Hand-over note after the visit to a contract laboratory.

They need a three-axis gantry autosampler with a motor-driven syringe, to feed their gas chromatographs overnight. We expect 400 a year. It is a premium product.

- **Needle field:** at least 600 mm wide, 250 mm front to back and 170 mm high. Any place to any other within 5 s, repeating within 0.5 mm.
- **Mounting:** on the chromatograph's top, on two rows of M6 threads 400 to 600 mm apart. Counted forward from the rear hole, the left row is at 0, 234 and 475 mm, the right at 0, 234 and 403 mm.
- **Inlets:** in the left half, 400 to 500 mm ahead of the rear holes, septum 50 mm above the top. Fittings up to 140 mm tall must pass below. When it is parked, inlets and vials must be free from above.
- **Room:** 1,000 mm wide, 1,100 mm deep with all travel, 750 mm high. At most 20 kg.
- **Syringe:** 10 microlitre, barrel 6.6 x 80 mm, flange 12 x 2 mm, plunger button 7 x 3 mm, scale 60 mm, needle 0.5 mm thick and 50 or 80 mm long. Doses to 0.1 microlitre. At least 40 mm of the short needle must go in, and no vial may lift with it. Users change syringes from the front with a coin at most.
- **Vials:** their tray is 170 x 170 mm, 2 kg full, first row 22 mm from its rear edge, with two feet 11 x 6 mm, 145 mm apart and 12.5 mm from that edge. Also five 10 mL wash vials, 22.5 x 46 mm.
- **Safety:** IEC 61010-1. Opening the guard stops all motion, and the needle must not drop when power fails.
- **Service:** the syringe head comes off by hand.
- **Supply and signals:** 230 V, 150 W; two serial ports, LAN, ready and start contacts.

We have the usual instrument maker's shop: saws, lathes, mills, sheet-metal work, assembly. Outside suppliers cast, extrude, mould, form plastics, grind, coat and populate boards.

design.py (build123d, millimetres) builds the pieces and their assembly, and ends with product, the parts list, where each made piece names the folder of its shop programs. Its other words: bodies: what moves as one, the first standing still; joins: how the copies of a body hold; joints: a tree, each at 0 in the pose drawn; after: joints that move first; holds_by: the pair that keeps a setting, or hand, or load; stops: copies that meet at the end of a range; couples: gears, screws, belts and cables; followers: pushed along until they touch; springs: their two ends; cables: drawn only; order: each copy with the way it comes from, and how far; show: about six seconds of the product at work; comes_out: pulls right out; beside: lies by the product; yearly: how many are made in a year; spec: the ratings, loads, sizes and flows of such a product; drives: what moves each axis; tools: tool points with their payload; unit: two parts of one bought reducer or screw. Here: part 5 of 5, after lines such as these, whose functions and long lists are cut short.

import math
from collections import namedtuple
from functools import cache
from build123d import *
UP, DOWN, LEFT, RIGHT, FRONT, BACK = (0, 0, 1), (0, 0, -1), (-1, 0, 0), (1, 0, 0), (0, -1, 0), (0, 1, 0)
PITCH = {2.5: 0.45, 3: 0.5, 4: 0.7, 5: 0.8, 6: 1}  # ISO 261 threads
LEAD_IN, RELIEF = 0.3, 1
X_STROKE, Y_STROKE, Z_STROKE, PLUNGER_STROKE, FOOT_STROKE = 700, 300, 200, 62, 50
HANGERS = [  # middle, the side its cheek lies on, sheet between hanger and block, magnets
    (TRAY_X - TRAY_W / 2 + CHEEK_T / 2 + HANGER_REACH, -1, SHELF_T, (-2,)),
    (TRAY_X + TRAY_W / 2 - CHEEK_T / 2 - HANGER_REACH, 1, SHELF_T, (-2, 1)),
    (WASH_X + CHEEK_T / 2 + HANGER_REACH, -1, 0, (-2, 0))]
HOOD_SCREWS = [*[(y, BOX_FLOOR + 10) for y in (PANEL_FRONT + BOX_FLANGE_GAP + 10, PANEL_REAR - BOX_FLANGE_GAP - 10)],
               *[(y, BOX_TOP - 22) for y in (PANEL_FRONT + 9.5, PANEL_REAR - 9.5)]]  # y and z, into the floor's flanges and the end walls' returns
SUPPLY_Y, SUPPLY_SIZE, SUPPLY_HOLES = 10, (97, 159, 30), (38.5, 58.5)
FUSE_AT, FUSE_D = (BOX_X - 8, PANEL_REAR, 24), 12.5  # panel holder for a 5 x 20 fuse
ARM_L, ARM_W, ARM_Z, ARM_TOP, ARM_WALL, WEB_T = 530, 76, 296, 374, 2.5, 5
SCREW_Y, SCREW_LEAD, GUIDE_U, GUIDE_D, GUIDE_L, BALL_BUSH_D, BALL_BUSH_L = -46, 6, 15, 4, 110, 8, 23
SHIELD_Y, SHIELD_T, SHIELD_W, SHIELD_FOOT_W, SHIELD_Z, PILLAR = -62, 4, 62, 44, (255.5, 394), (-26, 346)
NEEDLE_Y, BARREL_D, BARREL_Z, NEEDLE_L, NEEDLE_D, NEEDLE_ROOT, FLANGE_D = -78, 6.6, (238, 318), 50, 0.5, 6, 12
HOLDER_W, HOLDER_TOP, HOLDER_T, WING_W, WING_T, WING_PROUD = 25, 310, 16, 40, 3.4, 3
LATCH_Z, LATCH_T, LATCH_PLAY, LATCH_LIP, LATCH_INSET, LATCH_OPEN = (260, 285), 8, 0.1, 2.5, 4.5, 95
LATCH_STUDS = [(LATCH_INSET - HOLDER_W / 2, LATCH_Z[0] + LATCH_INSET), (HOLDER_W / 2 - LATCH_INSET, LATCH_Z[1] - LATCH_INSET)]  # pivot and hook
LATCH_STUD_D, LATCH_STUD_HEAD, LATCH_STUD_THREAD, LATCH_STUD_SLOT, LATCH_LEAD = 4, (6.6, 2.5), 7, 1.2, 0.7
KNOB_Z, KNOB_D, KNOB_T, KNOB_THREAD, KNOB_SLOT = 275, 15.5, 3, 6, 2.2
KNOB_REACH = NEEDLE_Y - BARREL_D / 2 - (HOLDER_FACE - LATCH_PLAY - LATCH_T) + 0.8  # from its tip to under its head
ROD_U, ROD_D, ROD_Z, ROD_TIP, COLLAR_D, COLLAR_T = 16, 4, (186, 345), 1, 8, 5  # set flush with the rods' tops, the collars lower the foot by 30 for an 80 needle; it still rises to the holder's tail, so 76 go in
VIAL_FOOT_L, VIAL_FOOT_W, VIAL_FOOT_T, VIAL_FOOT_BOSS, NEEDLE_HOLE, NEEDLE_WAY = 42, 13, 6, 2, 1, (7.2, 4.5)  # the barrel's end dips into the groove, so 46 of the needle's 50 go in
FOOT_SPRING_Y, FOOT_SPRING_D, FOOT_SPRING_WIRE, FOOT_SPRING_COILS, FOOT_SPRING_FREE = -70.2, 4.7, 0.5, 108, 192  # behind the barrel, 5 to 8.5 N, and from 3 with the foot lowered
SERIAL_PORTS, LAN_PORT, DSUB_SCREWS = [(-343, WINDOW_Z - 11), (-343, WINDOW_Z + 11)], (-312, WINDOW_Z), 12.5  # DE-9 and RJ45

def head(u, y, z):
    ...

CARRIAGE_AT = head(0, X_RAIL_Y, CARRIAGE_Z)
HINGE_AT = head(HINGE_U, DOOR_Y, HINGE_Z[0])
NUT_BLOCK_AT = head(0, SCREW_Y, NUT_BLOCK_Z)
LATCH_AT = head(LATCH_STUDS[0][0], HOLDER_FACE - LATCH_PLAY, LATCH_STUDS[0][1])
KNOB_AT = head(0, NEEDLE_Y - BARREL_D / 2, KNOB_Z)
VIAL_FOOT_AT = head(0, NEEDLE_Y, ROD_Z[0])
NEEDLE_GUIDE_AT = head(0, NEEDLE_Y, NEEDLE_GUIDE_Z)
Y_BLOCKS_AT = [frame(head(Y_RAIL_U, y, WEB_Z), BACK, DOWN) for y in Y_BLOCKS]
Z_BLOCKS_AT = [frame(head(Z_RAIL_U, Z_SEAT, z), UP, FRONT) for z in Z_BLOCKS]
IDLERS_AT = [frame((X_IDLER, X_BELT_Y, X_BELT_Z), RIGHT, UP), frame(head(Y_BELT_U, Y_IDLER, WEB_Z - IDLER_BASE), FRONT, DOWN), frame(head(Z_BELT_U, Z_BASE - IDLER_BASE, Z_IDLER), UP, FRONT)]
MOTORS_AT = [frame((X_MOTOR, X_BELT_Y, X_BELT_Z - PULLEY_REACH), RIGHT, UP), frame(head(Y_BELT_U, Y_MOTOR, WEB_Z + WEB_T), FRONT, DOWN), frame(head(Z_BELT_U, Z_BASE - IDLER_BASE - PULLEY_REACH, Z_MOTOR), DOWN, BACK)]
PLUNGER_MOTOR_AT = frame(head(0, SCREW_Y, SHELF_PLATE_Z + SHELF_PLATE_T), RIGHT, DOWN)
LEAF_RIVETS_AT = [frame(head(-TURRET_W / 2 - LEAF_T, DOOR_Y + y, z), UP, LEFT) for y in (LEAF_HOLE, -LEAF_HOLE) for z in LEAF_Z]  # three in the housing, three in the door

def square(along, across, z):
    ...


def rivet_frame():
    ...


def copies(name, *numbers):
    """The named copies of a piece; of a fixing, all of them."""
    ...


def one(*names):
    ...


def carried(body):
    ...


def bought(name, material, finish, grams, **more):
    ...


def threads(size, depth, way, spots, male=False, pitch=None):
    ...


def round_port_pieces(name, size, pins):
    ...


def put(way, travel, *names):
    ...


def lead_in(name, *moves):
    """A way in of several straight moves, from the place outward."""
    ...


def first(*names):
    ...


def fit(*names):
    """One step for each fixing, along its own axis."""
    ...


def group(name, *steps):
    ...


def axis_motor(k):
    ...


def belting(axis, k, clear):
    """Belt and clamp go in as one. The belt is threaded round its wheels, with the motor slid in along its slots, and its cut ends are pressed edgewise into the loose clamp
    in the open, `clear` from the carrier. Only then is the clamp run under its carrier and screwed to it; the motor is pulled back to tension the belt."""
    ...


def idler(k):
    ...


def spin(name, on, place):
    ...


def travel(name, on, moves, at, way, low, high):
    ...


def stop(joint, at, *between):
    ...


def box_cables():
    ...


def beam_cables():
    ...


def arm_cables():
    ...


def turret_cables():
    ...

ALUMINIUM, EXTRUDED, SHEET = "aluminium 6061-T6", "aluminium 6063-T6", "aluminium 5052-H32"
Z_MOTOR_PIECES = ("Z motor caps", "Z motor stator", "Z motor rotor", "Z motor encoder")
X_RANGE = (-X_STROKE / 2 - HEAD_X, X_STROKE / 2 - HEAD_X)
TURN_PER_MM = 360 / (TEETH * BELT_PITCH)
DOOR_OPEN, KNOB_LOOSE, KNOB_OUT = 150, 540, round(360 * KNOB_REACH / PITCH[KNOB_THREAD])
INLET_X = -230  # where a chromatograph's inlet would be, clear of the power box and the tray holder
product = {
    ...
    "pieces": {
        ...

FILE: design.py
        "Coupling dowel": bought("hardened locating pin 6, round, long taper", "stainless steel 420", "steel", 2.5),
        "Diamond dowel": bought("hardened locating pin 6, diamond, long taper", "stainless steel 420", "steel", 2),
        "Turret plug": bought("DE-9 blind-mate plug, 5 A", "steel DC01", "nickel", 6),
        "Turret socket": bought("DE-9 blind-mate socket with float bushes, 5 A", "steel DC01", "nickel", 7),
        "Slot nut": bought("T-slot nut M5, slot 6", "mild steel S235", "zinc steel", 7, threads=threads(5, 5.9, UP, [(0, 0, -0.9)])),
        "Status lamp": bought("LED 3 mm 10 mA", "acrylic", "#3a4038 plastic", 0.2),
        "Ready lamp": bought("LED 5 mm green 10 mA", "acrylic", "#3f8f3a plastic", 0.3),
        "Power lamp": bought("panel LED green 24 V 10 mA", "PC", "#9be02a plastic", 2, threads=threads(6, 10, DOWN, [(0, 0, 0)], True, 0.5)),
        "Power lamp nut": bought("panel nut M6 x 0.5", "brass C360", "nickel", 0.4, threads=threads(6, 2, UP, [(0, 0, 0)], pitch=0.5)),
        "Power supply": bought("enclosed power supply 100-240 V to 24 V 6.5 A 150 W", SHEET, "aluminium", 480, threads=threads(3, 3, UP, square(2 * SUPPLY_HOLES[0], 2 * SUPPLY_HOLES[1], 0))),
        "Mains inlet": bought("IEC C14 inlet 250 V with two-pole switch and fuse T3.15 A", "PA6", "black plastic", 30),
        "Fuse holder": bought("panel fuse holder with fuse 5 x 20 T3.15 A", "PA6", "black plastic", 6, threads=threads(FUSE_D, 10, DOWN, [(0, 0, 0)], True, 1)),
        "Fuse holder nut": bought("nut of the panel fuse holder", "PA6", "black plastic", 0.5, threads=threads(FUSE_D, 3, UP, [(0, 0, 0)], pitch=1)),
        "Cord connector": bought("IEC C13 connector 10 A", "PVC", "black plastic", 25),
        "Wall plug": bought("earthed mains plug 16 A", "PVC", "black plastic", 40),
        "Earth tag": bought("ring terminal M4", "copper", "tin", 1),
        "Serial port": bought("DE-9 socket", "steel DC01", "nickel", 7, threads=threads(3, 4, DOWN, [(side * DSUB_SCREWS, 0, 0) for side in (-1, 1)])),
        "LAN port": bought("RJ45 panel jack with magnetics", "PC", "black plastic", 6),
        **round_port_pieces("Power", 16, "4 pins, 5 A"),
        **round_port_pieces("Signal", 12, "4 pins, 3 A"),
        "GC plug": bought("mini-DIN cable plug for the chromatograph's ready and start contacts", "PVC", "grey plastic", 9),
        "Power gland": bought("cable gland M16 x 1.5", "PA6", "grey plastic", 5, threads=threads(16, 8, DOWN, [(0, 0, 0)], True, 1.5)),
        "Power gland nut": bought("gland nut M16 x 1.5", "PA6", "grey plastic", 1, threads=threads(16, 4, UP, [(0, 0, 0)], pitch=1.5)),
    },
    "bodies": {
        "frame": one("Beam"),
        "carriage": [*one("X carriage", "Saddle", "Cable mast", "Chain hanger"), *[copy for name in ("X block", "Y block", "X buffer", "Y buffer", "Belt clamp") for copy in copies(name, 1, 2)],
                     "Chain link-2", *copies("Cable clip", 2, 3, 7), *carried("carriage")],
        "arm": [*one("Cross arm", "Arm cover", "Arm cap", "Arm nose", "Arm board", "Y rail", "Z rail", "Y belt", "Z belt", "Turret socket", "Turret plug", "Turret lock screw", "Coupling plate", "Draw stud", "Turret spine",
                     "Turret cradle", "Turret housing", "Drive cover", "Turret skirt", "Fixed leaf", "Turret board", "Door switch", "Code reader", "Pulley guard", "Catch magnet", "Turret lock nut", "Coupling dowel",
                     "Diamond dowel", "Lower duct", "Upper duct", "Cover rivet", "Z motor caps", "Z motor stator", "Z motor brake", "Z motor encoder"), *copies("Leaf rivet", 1, 2, 3), *copies("Leaf washer", 1, 2, 3),
                *[copy for name in ("Idler sleeve", "Home switch") for copy in copies(name, 2, 3)], "Motor caps-2", "Motor stator-2", "Motor encoder-2", "Motor mount-2", *copies("Lead bush", 1, 2), *copies("Y stop", 1, 2), *copies("Z buffer", 1, 2),
                *copies("Arm board spacer", 1, 2, 3, 4), *copies("Turret board spacer", 1, 2, 3, 4), *copies("Guard spacer", 1, 2, 3, 4), *copies("Cable clip", 4, 5), *carried("arm")],
        "slide": [*one("Z slide", "Slide bridge", "Motor shelf", "Plunger motor caps", "Plunger motor stator", "Plunger encoder", "Pillar", "Shield", "Syringe holder", "Flange seat", "Flange keeper", "Syringe barrel", "Syringe needle", "Reflex switch", "Vial switch"),
                  *[copy for name in ("Z block", "Guide rod", "Plunger buffer", "Latch stud") for copy in copies(name, 1, 2)], "Foot spring-1", "Belt clamp-3", *copies("Lead bush", 3, 4, 5), "Cable clip-6", "Clip spacer-1", *carried("slide")],
        "latch": one("Latch plate"),
        "knob": one("Latch knob"),
        "plunger": [*one("Nut block", "Plunger nut", "Plunger grip", "Button screw", "Syringe plunger"), *copies("Ball bush", 1, 2), *carried("plunger")],
        "foot": [*one("Vial foot", "Rod collar", "Flag collar"), *copies("Foot rod", 1, 2), *copies("Collar screw", 1, 2), *carried("foot")],
        "needle guide": one("Needle guide", "Guide wire"),
        "door": [*one("Door", "Door tab", "Door leaf"), "Catch magnet-2", *copies("Leaf rivet", 4, 5, 6), *copies("Leaf washer", 4, 5, 6), *carried("door")],
        "lead screw": one("Plunger lead screw"),
        **{f"{axis} rotor": [rotor, f"Pulley-{k}", f"Pulley set screw-{k}"] for k, (axis, rotor) in enumerate(zip("XYZ", ("Motor rotor-1", "Motor rotor-2", "Z motor rotor-1")), 1)},
        **{f"{axis} idler": [f"Idler wheel-{k}"] for k, axis in enumerate("XYZ", 1)},
    },
    "joins": [
        *[[lamp, "Right cap-1", "glue"] for lamp in (*copies("Status lamp", 1, 2), "Ready lamp-1")],
        ["LAN port-1", "Port panel-1", "snap"],
        ["Mains inlet-1", "Box chassis-1", "snap"],
        ["Cord connector-1", "Mains inlet-1", "press"],  # it is only plugged in, and its contacts' springs hold it
        *[[part, "Port panel-1", "press"] for part in copies("Board standoff")],
        *[[part, "Box chassis-1", "press"] for name in ("Left clinch nut", "Right clinch nut", "Earth stud") for part in copies(name)],
        ["Hood stud-1", "Box hood-1", "press"],
        *[[part, "Box chassis-1", "glue"] for part in copies("Box foot")],
        *[[magnet, f"Hanger-{k}", "glue"] for magnet, k in zip(copies("Holder magnet") + copies("Wash magnet"), [k for k, hanger in enumerate(HANGERS, 1) for _ in hanger[3]])],
        ["Retaining wire-1", "Wash rack-1", "glue"],
        *[[f"Lead bush-{k}", wall, "press"] for k, wall in enumerate(one("Cross arm", "Turret spine", "Shield", "Motor shelf", "Motor shelf", "Idler block", "Idler block"), 1)],
        ["Beam duct-1", "Beam-1", "glue"],
        *[[duct, "Turret spine-1", "glue"] for duct in one("Lower duct", "Upper duct")],
        ["Cover rivet-1", "Drive cover-1", "snap"],
        *[[f"Leaf rivet-{k}", f"Leaf washer-{k}", "stake"] for k in range(1, len(LEAF_RIVETS_AT) + 1)],
        *[[pin, "X carriage-1", "press"] for pin in copies("Saddle dowel")],
        *[[pin, "Coupling plate-1", "press"] for pin in one("Coupling dowel", "Diamond dowel")],
        *[[bush, "Nut block-1", "glue"] for bush in copies("Ball bush", 1, 2)],
        ["Spring pin-1", "Vial foot-1", "press"],
        ["Guide wire-1", "Needle guide-1", "glue"],
        ["Door tab-1", "Door-1", "glue"],
        ["Door magnet-1", "Door-1", "glue"],
        ["Catch magnet-1", "Turret housing-1", "glue"],
        ["Catch magnet-2", "Door-1", "glue"],
        *[[f"Guide rod-{k}", other, "press"] for k in (1, 2) for other in ("Slide bridge-1", f"Plunger buffer-{k}")],
    ],
    "joints": [
        travel("X", "frame", "carriage", CARRIAGE_AT, RIGHT, *X_RANGE),
        travel("Y", "carriage", "arm", Y_BLOCKS_AT[0].position, FRONT, 0, Y_STROKE),
        {**travel("Z", "arm", "slide", Z_BLOCKS_AT[0].position, DOWN, 0, Z_STROKE), "after": {"X": INLET_X}},  # there is no lock: Z moves anywhere, but uses its whole stroke only over a chromatograph's inlet
        travel("plunger", "slide", "plunger", NUT_BLOCK_AT, UP, 0, PLUNGER_STROKE),
        travel("foot", "slide", "foot", VIAL_FOOT_AT, UP, 0, FOOT_STROKE),
        travel("needle guide", "slide", "needle guide", NEEDLE_GUIDE_AT, UP, 0, FOOT_STROKE),
        {"name": "door", "type": "hinge", "on": "arm", "moves": "door", "at": list(HINGE_AT), "axis": list(DOWN), "range": [0, DOOR_OPEN], "holds_by": "hand"},  # it swings freely; the two catch magnets keep it shut
        {"name": "latch", "type": "hinge", "on": "slide", "moves": "latch", "at": list(LATCH_AT), "axis": list(FRONT), "range": [0, LATCH_OPEN], "after": {"door": 90, "knob": KNOB_LOOSE}},
        {"name": "knob", "type": "screw", "on": "latch", "moves": "knob", "at": list(KNOB_AT), "axis": list(FRONT), "pitch": PITCH[KNOB_THREAD], "range": [0, KNOB_OUT], "after": {"door": 90},
         "comes_out": True, "holds_by": one("Latch knob", "Syringe barrel")},
        *[spin(f"{axis} rotor", on, place) for axis, on, place in zip("XYZ", ("frame", "arm", "arm"), MOTORS_AT)],
        *[spin(f"{axis} idler", on, place) for axis, on, place in zip("XYZ", ("frame", "arm", "arm"), IDLERS_AT)],
        spin("lead screw", "slide", PLUNGER_MOTOR_AT),
    ],
    "stops": [
        stop("X", X_RANGE[0], "X buffer-1", "X stop-1"), stop("X", X_RANGE[1], "X buffer-2", "X stop-2"),
        stop("Y", 0, "Y buffer-1", "Y stop-1"), stop("Y", Y_STROKE, "Y buffer-2", "Y stop-2"),
        stop("Z", 0, "Z block-2", "Z buffer-2"), stop("Z", Z_STROKE, "Z block-1", "Z buffer-1"),
        stop("plunger", 0, "Syringe plunger-1", "Syringe needle-1"), stop("plunger", PLUNGER_STROKE, "Nut block-1", "Plunger buffer-1"),
        stop("foot", 0, "Rod collar-1", "Syringe holder-1"), stop("foot", FOOT_STROKE, "Vial foot-1", "Needle guide-1"),
        stop("needle guide", 0, "Guide wire-1", "Syringe holder-1"), stop("needle guide", FOOT_STROKE, "Needle guide-1", "Syringe holder-1"),
        stop("door", 0, "Door-1", "Turret housing-1"),
        stop("latch", 0, "Latch plate-1", "Latch stud-2"), stop("latch", LATCH_OPEN, "Latch plate-1", "Syringe holder-1"),
    ],
    "couples": [
        *[{"follows": f"{axis} rotor", "drive": axis, "ratio": sense * TURN_PER_MM, "between": [f"Pulley-{k}", f"Belt clamp-{k}"], "belt": f"{axis} belt-1"} for k, (axis, sense) in enumerate(zip("XYZ", (1, -1, 1)), 1)],
        *[{"follows": f"{axis} idler", "drive": f"{axis} rotor", "between": [f"Idler wheel-{k}", f"Pulley-{k}"], "belt": f"{axis} belt-1"} for k, axis in enumerate("XYZ", 1)],
        {"follows": "lead screw", "drive": "plunger", "ratio": 360 / SCREW_LEAD, "between": ["Plunger lead screw-1", "Plunger nut-1"], "unit": True},
    ],
    "followers": [{"joint": "needle guide", "between": ["Needle guide-1", "Vial foot-1"], "toward": -1}],
    "springs": [
        {"copy": "Foot spring-1", "from": ["foot", list(head(0, FOOT_SPRING_Y, ROD_Z[0] + VIAL_FOOT_T))], "to": ["slide", list(head(0, FOOT_SPRING_Y, HOLDER_TOP))]},
    ],
    "drives": [
        *[{"joint": axis, "by": [f"Motor stator-{k}", f"Motor rotor-{k}"], "rated": 33, "peak": 66, "speed": speed} for k, (axis, speed) in enumerate(zip("XY", (350, 250)), 1)],
        {"joint": "Z", "by": ["Z motor stator-1", "Z motor rotor-1"], "rated": 33, "peak": 66, "speed": 250, "brake": True},
        {"joint": "plunger", "by": ["Plunger motor stator-1", "Plunger lead screw-1"], "rated": 27, "peak": 54, "speed": 100},
    ],
    "tools": [{"on": "Syringe holder-1", "at": list(head(0, NEEDLE_Y, BARREL_Z[0] - NEEDLE_L)), "payload_kg": 0.2}],
    "order": [
        first("Beam-1"), put(UP, 90, "Cable clip-1", "Chain link-1"), *fit("Beam clip screw", "Fixed link screw"), lead_in("Beam duct-1", (0, -15, 0), (0, 0, 60)),
        put(UP, 60, "X rail-1"), *fit("X rail screw"),
        group("carriage", first("X carriage-1"), put(DOWN, 20, copies("X block", 1, 2)), *fit("X block screw", "Saddle dowel"), put(RIGHT, 10, "Cable clip-2"), *fit("Neck clip screw"),
              put(LEFT, 10, "X buffer-1"), put(RIGHT, 10, "X buffer-2"), put(DOWN, 20, "Chain hanger-1"), *fit("Chain hanger screw"), put(DOWN, 20, "Chain link-2", "Cable clip-7"), *fit("Moving link screw", "Chain clip screw")),
        put(LEFT, 500, "@carriage"),
        put(UP, 60, copies("X stop", 1, 2)), *fit("X stop screw"),
        group("X drive", first(axis_motor(1)), put(UP, 30, "Pulley-1"), put(RIGHT, 12, "Pulley set screw-1"), put(UP, 30, "Motor mount-1"), *fit("X motor screw")),
        put(LEFT, 60, "@X drive"), *fit("X mount screw"),
        group("X return", first("Idler block-1"), put(UP, 10, "Lead bush-6"), put(DOWN, 10, "Lead bush-7"), put(UP, 20, idler(1)), *fit("X idler screw"), put(UP, 20, "Home switch-1"), *fit("X home screw")),
        put(RIGHT, 80, "@X return"), *fit("Idler block screw"),
        *belting("X", 1, 60),
        put(UP, 20, copies("Beam lid", 1, 2, 3, 4)), *fit("Lid screw"),
        group("ports", first("Port panel-1"), put(BACK, 15, copies("Board standoff")), put(FRONT, 20, copies("Serial port", 1, 2)), *fit("Port screw"), put(BACK, 30, "LAN port-1"),
              put(FRONT, 20, one("Power socket", "Signal socket")), put(BACK, 20, one("Power socket nut", "Signal socket nut")), put(FRONT, 20, "Main board-1"), *fit("Main board screw")),
        put(BACK, 40, "@ports"), *fit("Panel screw"),
        put(RIGHT, 440, copies("Slot nut", 1, 2, 3)),
        group("left leg", first("Post-1"), put(DOWN, 20, "Long foot-1"), put(DOWN, 30, copies("Foot screw", 1, 2))),
        group("right leg", first("Post-2"), put(DOWN, 20, "Short foot-1"), put(DOWN, 30, copies("Foot screw", 3, 4))),
        put(LEFT, 120, "@left leg"), put(RIGHT, 220, "@right leg"),
        put(LEFT, 120, "Post jaw-1"), put(RIGHT, 220, "Post jaw-2"), *fit("Jaw screw"),
        put(LEFT, 20, "Left cap-1"), *fit("Left cap screw"),
        group("lamps", first("Right cap-1"), put(BACK, 10, copies("Status lamp", 1, 2), "Ready lamp-1")),
        put(RIGHT, 20, "@lamps"), *fit("Right cap screw"),
        group("saddle", first("Saddle-1"), put(UP, 20, copies("Y block", 1, 2)), *fit("Y block screw"), put(FRONT, 10, "Y buffer-1"), put(BACK, 10, "Y buffer-2")),
        put(UP, 20, "@saddle"), *fit("Saddle screw"),
        group("arm", first("Cross arm-1"), put(DOWN, 30, "Y rail-1"), *fit("Y rail screw"), put(DOWN, 30, "Y stop-1"),
              group("nose", first("Arm nose-1"), put(FRONT, 20, "Turret socket-1"), *fit("Socket screw")), put(FRONT, 30, "@nose"), *fit("Right nose screw", "Left nose screw"),
              lead_in("Cable clip-4", (12, 0, 0), (0, 0, 40)), *fit("Arm clip screw", "Arm clip nut"),
              put(DOWN, 30, idler(2)), *fit("Y idler screw"), put(DOWN, 30, "Home switch-2"), *fit("Y home screw"), put(UP, 60, "Lead bush-1"),
              lead_in(copies("Arm board spacer", 1, 2, 3, 4), (0, 0, 10), (8, 0, 0), (0, 0, 60)), lead_in("Arm board-1", (0, 0, 10), (8, 0, 0), (0, 0, 60)), *fit("Arm board screw")),
        put(FRONT, ARM_L, "@arm"),
        put(DOWN, 30, "Y stop-2"), *fit("Y stop screw"),
        lead_in(axis_motor(2), (0, 0, 26), (0, 60, 0)), *fit("Y motor screw"), put(DOWN, 30, "Pulley-2"), put(FRONT, 12, "Pulley set screw-2"),
        *belting("Y", 2, 60),
        put(DOWN, 40, copies("Guard spacer", 1, 2, 3, 4)), put(DOWN, 40, "Pulley guard-1"), *fit("Guard screw"),
        group("mast", first("Cable mast-1"), put(LEFT, 10, "Cable clip-3"), *fit("Mast clip screw")), put(DOWN, 70, "@mast"), *fit("Mast screw"),
        put(BACK, ARM_L, "Arm cover-1"), put(BACK, 20, "Arm cap-1"), *fit("Arm cap screw"),
        group("coupling", first("Coupling plate-1"), put(BACK, 25, one("Coupling dowel", "Diamond dowel")), put(BACK, 20, "Turret plug-1"), *fit("Plug screw"), put(BACK, 20, "Draw stud-1"), *fit("Draw stud screw")),
        group("Z drive", first(one(*Z_MOTOR_PIECES, "Z motor brake")), put(BACK, 30, "Pulley-3"), put(DOWN, 12, "Pulley set screw-3"), put(BACK, 30, "Motor mount-2"), *fit("Z motor screw")),
        group("nut", first("Nut block-1"), put(UP, 30, "Plunger nut-1"), *fit("Nut screw"), put(DOWN, 20, copies("Ball bush", 1, 2))),
        group("plunger motor", first(one("Plunger motor caps", "Plunger motor stator", "Plunger lead screw", "Plunger encoder")), put(DOWN, 110, "Motor shelf-1"), *fit("Plunger motor screw"), put(UP, 10, copies("Lead bush", 4, 5))),
        group("plunger drive", first("Slide bridge-1"), put(UP, 20, copies("Guide rod", 1, 2)), put(UP, 110, "@nut"), put(UP, 20, copies("Plunger buffer", 1, 2)), put(UP, 110, "@plunger motor")),
        group("slide", first("Z slide-1"), put(BACK, 20, copies("Z block", 1, 2)), *fit("Z block screw"), put(FRONT, 10, "Clip spacer-1"), put(FRONT, 10, "Cable clip-6"), *fit("Slide clip screw"),
              put(FRONT, 20, "Reflex switch-1"), *fit("Plunger home screw"), put(FRONT, 20, "@plunger drive"), *fit("Bridge screw", "Motor shelf screw")),
        group("foot", first("Vial foot-1"), put(UP, 20, copies("Foot rod", 1, 2)), *fit("Foot set screw"), *fit("Spring pin"), put(UP, 165, "Needle guide-1"), put(UP, 80, "Foot spring-1")),
        group("syringe carrier", first("Syringe holder-1"), put(DOWN, 100, "@foot"), put(UP, 40, one("Rod collar", "Flag collar")), put(FRONT, 12, copies("Collar screw", 1, 2)), put(UP, 125, "Guide wire-1"), put(UP, 20, "Flange seat-1"), put(UP, 20, "Flange keeper-1"), *fit("Seat screw"),
              group("shield", first("Shield-1"), put(FRONT, 20, "Vial switch-1"), *fit("Vial switch screw"), put(FRONT, 10, "Lead bush-3")), put(BACK, 20, "@shield"), *fit("Holder screw")),
        group("door", first("Door-1"), put(RIGHT, 20, "Door tab-1"), *fit("Door magnet"), put(BACK, 15, "Catch magnet-2")),
        group("hood", first("Turret housing-1"), put(FRONT, 15, "Catch magnet-1"), put(LEFT, 20, one("Fixed leaf", "Door leaf")), put(RIGHT, 10, copies("Leaf washer", 1, 2, 3)), put(LEFT, 10, copies("Leaf rivet", 1, 2, 3)),
              put(FRONT, 20, "@door"), put(RIGHT, 10, copies("Leaf washer", 4, 5, 6)), put(LEFT, 10, copies("Leaf rivet", 4, 5, 6))),
        group("drive cover", first("Drive cover-1"), put(Plane(rivet_frame()).z_dir, 10, "Cover rivet-1")),
        group("turret", first("Turret spine-1"), put(FRONT, 70, "Z rail-1"), *fit("Z rail screw"), put(FRONT, 70, "Z buffer-2"), put(FRONT, 70, "Z buffer screw-2"),
              put(BACK, 20, "@coupling"), *fit("Coupling screw"), put(FRONT, 70, "Code reader-1"), put(FRONT, 70, one("Lower duct", "Upper duct")),
              lead_in("Cable clip-5", (0, -8, 0), (-6, 0, 0), (0, -62, 0)), *fit("Spine clip screw"), put(FRONT, 70, "Home switch-3"), *fit("Z home screw"),
              put(UP, 70, "@Z drive"), *fit("Z mount screw"), put(DOWN, 340, "@slide"),
              put(FRONT, 70, "Z buffer-1"), put(FRONT, 70, "Z buffer screw-1"), put(FRONT, 70, idler(3)), *fit("Z idler screw"),
              *belting("Z", 3, 230),
              put(FRONT, 40, "Pillar-1"), put(FRONT, 30, "@syringe carrier"), *fit("Shield screw", "Pillar screw"),
              put(FRONT, 20, "Plunger grip-1"), *fit("Grip screw"), put(FRONT, 30, one("Syringe barrel", "Syringe needle", "Syringe plunger")), put(UP, 16, "Button screw-1"),
              put(FRONT, 20, "Latch plate-1"), put(FRONT, 20, copies("Latch stud", 1, 2)), put(FRONT, 20, "Latch knob-1"),
              put(FRONT, 70, copies("Turret board spacer", 1, 2, 3, 4)), put(FRONT, 70, "Turret board-1"), *fit("Turret board screw"),
              put(RIGHT, 20, "Door switch-1"), *fit("Door switch screw"), put(RIGHT, 10, "Lead bush-2"),
              put(FRONT, 60, "@drive cover"), put(FRONT, 60, "Turret skirt-1"), *fit("Left liner screw", "Right liner screw"),
              put(BACK, 70, "Turret cradle-1"), *fit("Cradle screw"), put(UP, 510, "@hood"), *fit("Housing screw")),
        group("lock", first("Turret lock screw-1"), put(DOWN, 30, "Turret lock nut-1")), put(FRONT, 30, "@turret"), put(UP, 25, "@lock"),
        *[group(f"hanger {k}", first(f"Hanger-{k}"), put(DOWN, 12, f"Hanger stop screw-{k}")) for k in (1, 2, 3)],
        group("tray holder", first("Holder bar-1"), put(LEFT, 20, "Left cheek-1"), put(RIGHT, 20, "Right cheek-1"), *fit("Left bar screw", "Right bar screw"), put(FRONT, 200, "Holder shelf-1"), *fit("Shelf screw"), lead_in(copies("Shelf nut"), (0, -8, 0), (0, 0, -15)),
              put(FRONT, 200, "Holder back-1"), put(UP, 20, "@hanger 1"), put(UP, 20, "@hanger 2"), *fit("Holder magnet"), put(DOWN, 30, copies("Hanger block", 1, 2)), *fit("Holder hanger screw")),
        put(DOWN, 20, "@tray holder"),
        group("wash station", first("Wash cheek-1"), put(RIGHT, 30, "Wash rack-1"), *fit("Rack screw"), put(LEFT, 15, "Retaining wire-1"), put(UP, 20, "@hanger 3"), *fit("Wash magnet"), put(DOWN, 30, "Hanger block-3"), *fit("Wash hanger screw")),
        put(DOWN, 20, "@wash station"), *fit("Hanger bolt"),
        group("power box", first("Box chassis-1"),
              *[lead_in(f"{side} clinch nut-{k}", (inward, 0, 0), (0, (SUPPLY_Y - y) / 2, 0), (0, 0, 120)) for side, inward in (("Left", 9), ("Right", -9)) for k, (y, _) in enumerate(HOOD_SCREWS, 1)],
              put(DOWN, 20, copies("Earth stud"), copies("Box foot")), put(UP, 20, copies("Earth washer", 1, 2)), put(UP, 20, copies("Earth tag", 1, 2)), put(UP, 20, copies("Earth nut")),
              put(UP, 120, "Power supply-1"), *fit("Supply screw"), put(BACK, 40, one("Mains inlet", "Power gland", "Fuse holder")), put(FRONT, 35, one("Power gland nut", "Fuse holder nut")),
              put(FRONT, 20, "Power lamp-1"), put(BACK, 20, "Power lamp nut-1"),
              group("box hood", first("Box hood-1"), put(LEFT, 20, "Hood stud-1"), put(RIGHT, 20, "Earth washer-3"), put(RIGHT, 20, "Earth tag-3"), put(RIGHT, 20, "Hood nut-1")), put(UP, 120, "@box hood"), *fit("Left hood screw", "Right hood screw")),
        put(FRONT, 400, "@power box"),
        put(BACK, 25, one("Power plug", "Signal plug", "Cord connector")), put(BACK, 250, "GC plug-1"), put(BACK, 250, "Wall plug-1"),
    ],
    # Supply rails
    #   Mains 100-240 V, 2 A: cord, inlet with two-pole switch and T3.15 A fuse, L and N to the supply; PE to the chassis stud and on to the supply; the hood is bonded from a second stud.
    #   24 V, 6.5 A from the supply, through a T3.15 A fuse: thick grey cable to the main board, flat cable to the arm board, and through the coupling to the turret board. The box lamp hangs ahead of the fuse.
    #   5 V, 0.5 A on each board, from its own converter: encoders and switches, and a 3.3 V regulator for the controller, the bus and the LAN chip.
    # Loads and inputs
    #   X motor 1.2 A, X encoder, X home switch, lamps, serial ports and LAN: main board.
    #   Y motor 1.2 A, Y encoder, Y home switch: arm board.
    #   Z motor 1.2 A, Z brake 24 V 0.13 A (transistor with flyback diode), Z encoder, Z home switch, door switch, station code reader: turret board.
    #   Plunger motor 0.67 A, its encoder, plunger home switch, vial switch: turret board, through the slide's flat cable.
    # Bus: RS-485 with 120 ohm at both ends; a pair of 390 ohm on the main board holds it at 0.24 V between frames, and a board in reset cannot drive it. A TVS array guards each of its four plugs.
    # Plugs of one board differ in series or in their number of ways, unless their pins are alike.
    # Stop: when the door opens, the controllers brake their motors, and a timer on each board cuts its drivers off 0.1 s later, whatever its controller does; they stay off until the door is shut.
    # A driver also needs its controller's enable, and reports a trip on its DIAG line; the mains switch removes all power.
    # The Z brake is open only while the controller asks for it and the Z driver is enabled and has not tripped. The controller also closes it at rest, and when the encoder loses the motor.
    # It holds 22 N against 10 N of slide and payload. There is no fan.
    "cables": [*box_cables(), *beam_cables(), *arm_cables(), *turret_cables()],
    "show": [
        {"move": {"X": 327, "Y": 78}, "seconds": 1.4},
        {"move": {"Z": 107}, "seconds": 0.6},
        {"move": {"Z": 137, "foot": 30}, "seconds": 0.3},
        {"move": {"plunger": 55}, "seconds": 0.7},
        {"move": {"Z": 107, "foot": 0}, "seconds": 0.3},
        {"move": {"Z": 0}, "seconds": 0.5},
        {"move": {"X": INLET_X, "Y": 220}, "seconds": 1.7},
        {"move": {"Z": 170}, "seconds": 0.7},
        {"move": {"plunger": 0}, "seconds": 0.6},
        {"move": {"Z": 0}, "seconds": 0.7},
        {"move": {"X": 0, "Y": 0}, "seconds": 1},
    ],
    "beside": one("Box chassis"),
    "spec": {"grams": 18000, "volts": 230, "watts": 150},
}
for name, size, depth, way, spots, male in (("Latch stud", 3, LATCH_STUD_THREAD - RELIEF, UP, [(0, 0, -LATCH_STUD_THREAD)], True),
                                            ("Syringe holder", 3, LATCH_STUD_THREAD + 1, BACK, [(u, -HOLDER_T, z - SHIELD_Z[0]) for u, z in LATCH_STUDS], False),
                                            ("Latch knob", KNOB_THREAD, KNOB_REACH - 1.6, UP, [(0, 0, 0)], True), ("Latch plate", KNOB_THREAD, LATCH_T, FRONT, [(KNOB_AT.X - LATCH_AT.X, 0, KNOB_Z - LATCH_AT.Z)], False)):
    product["pieces"][name]["threads"] = threads(size, depth, way, spots, male)
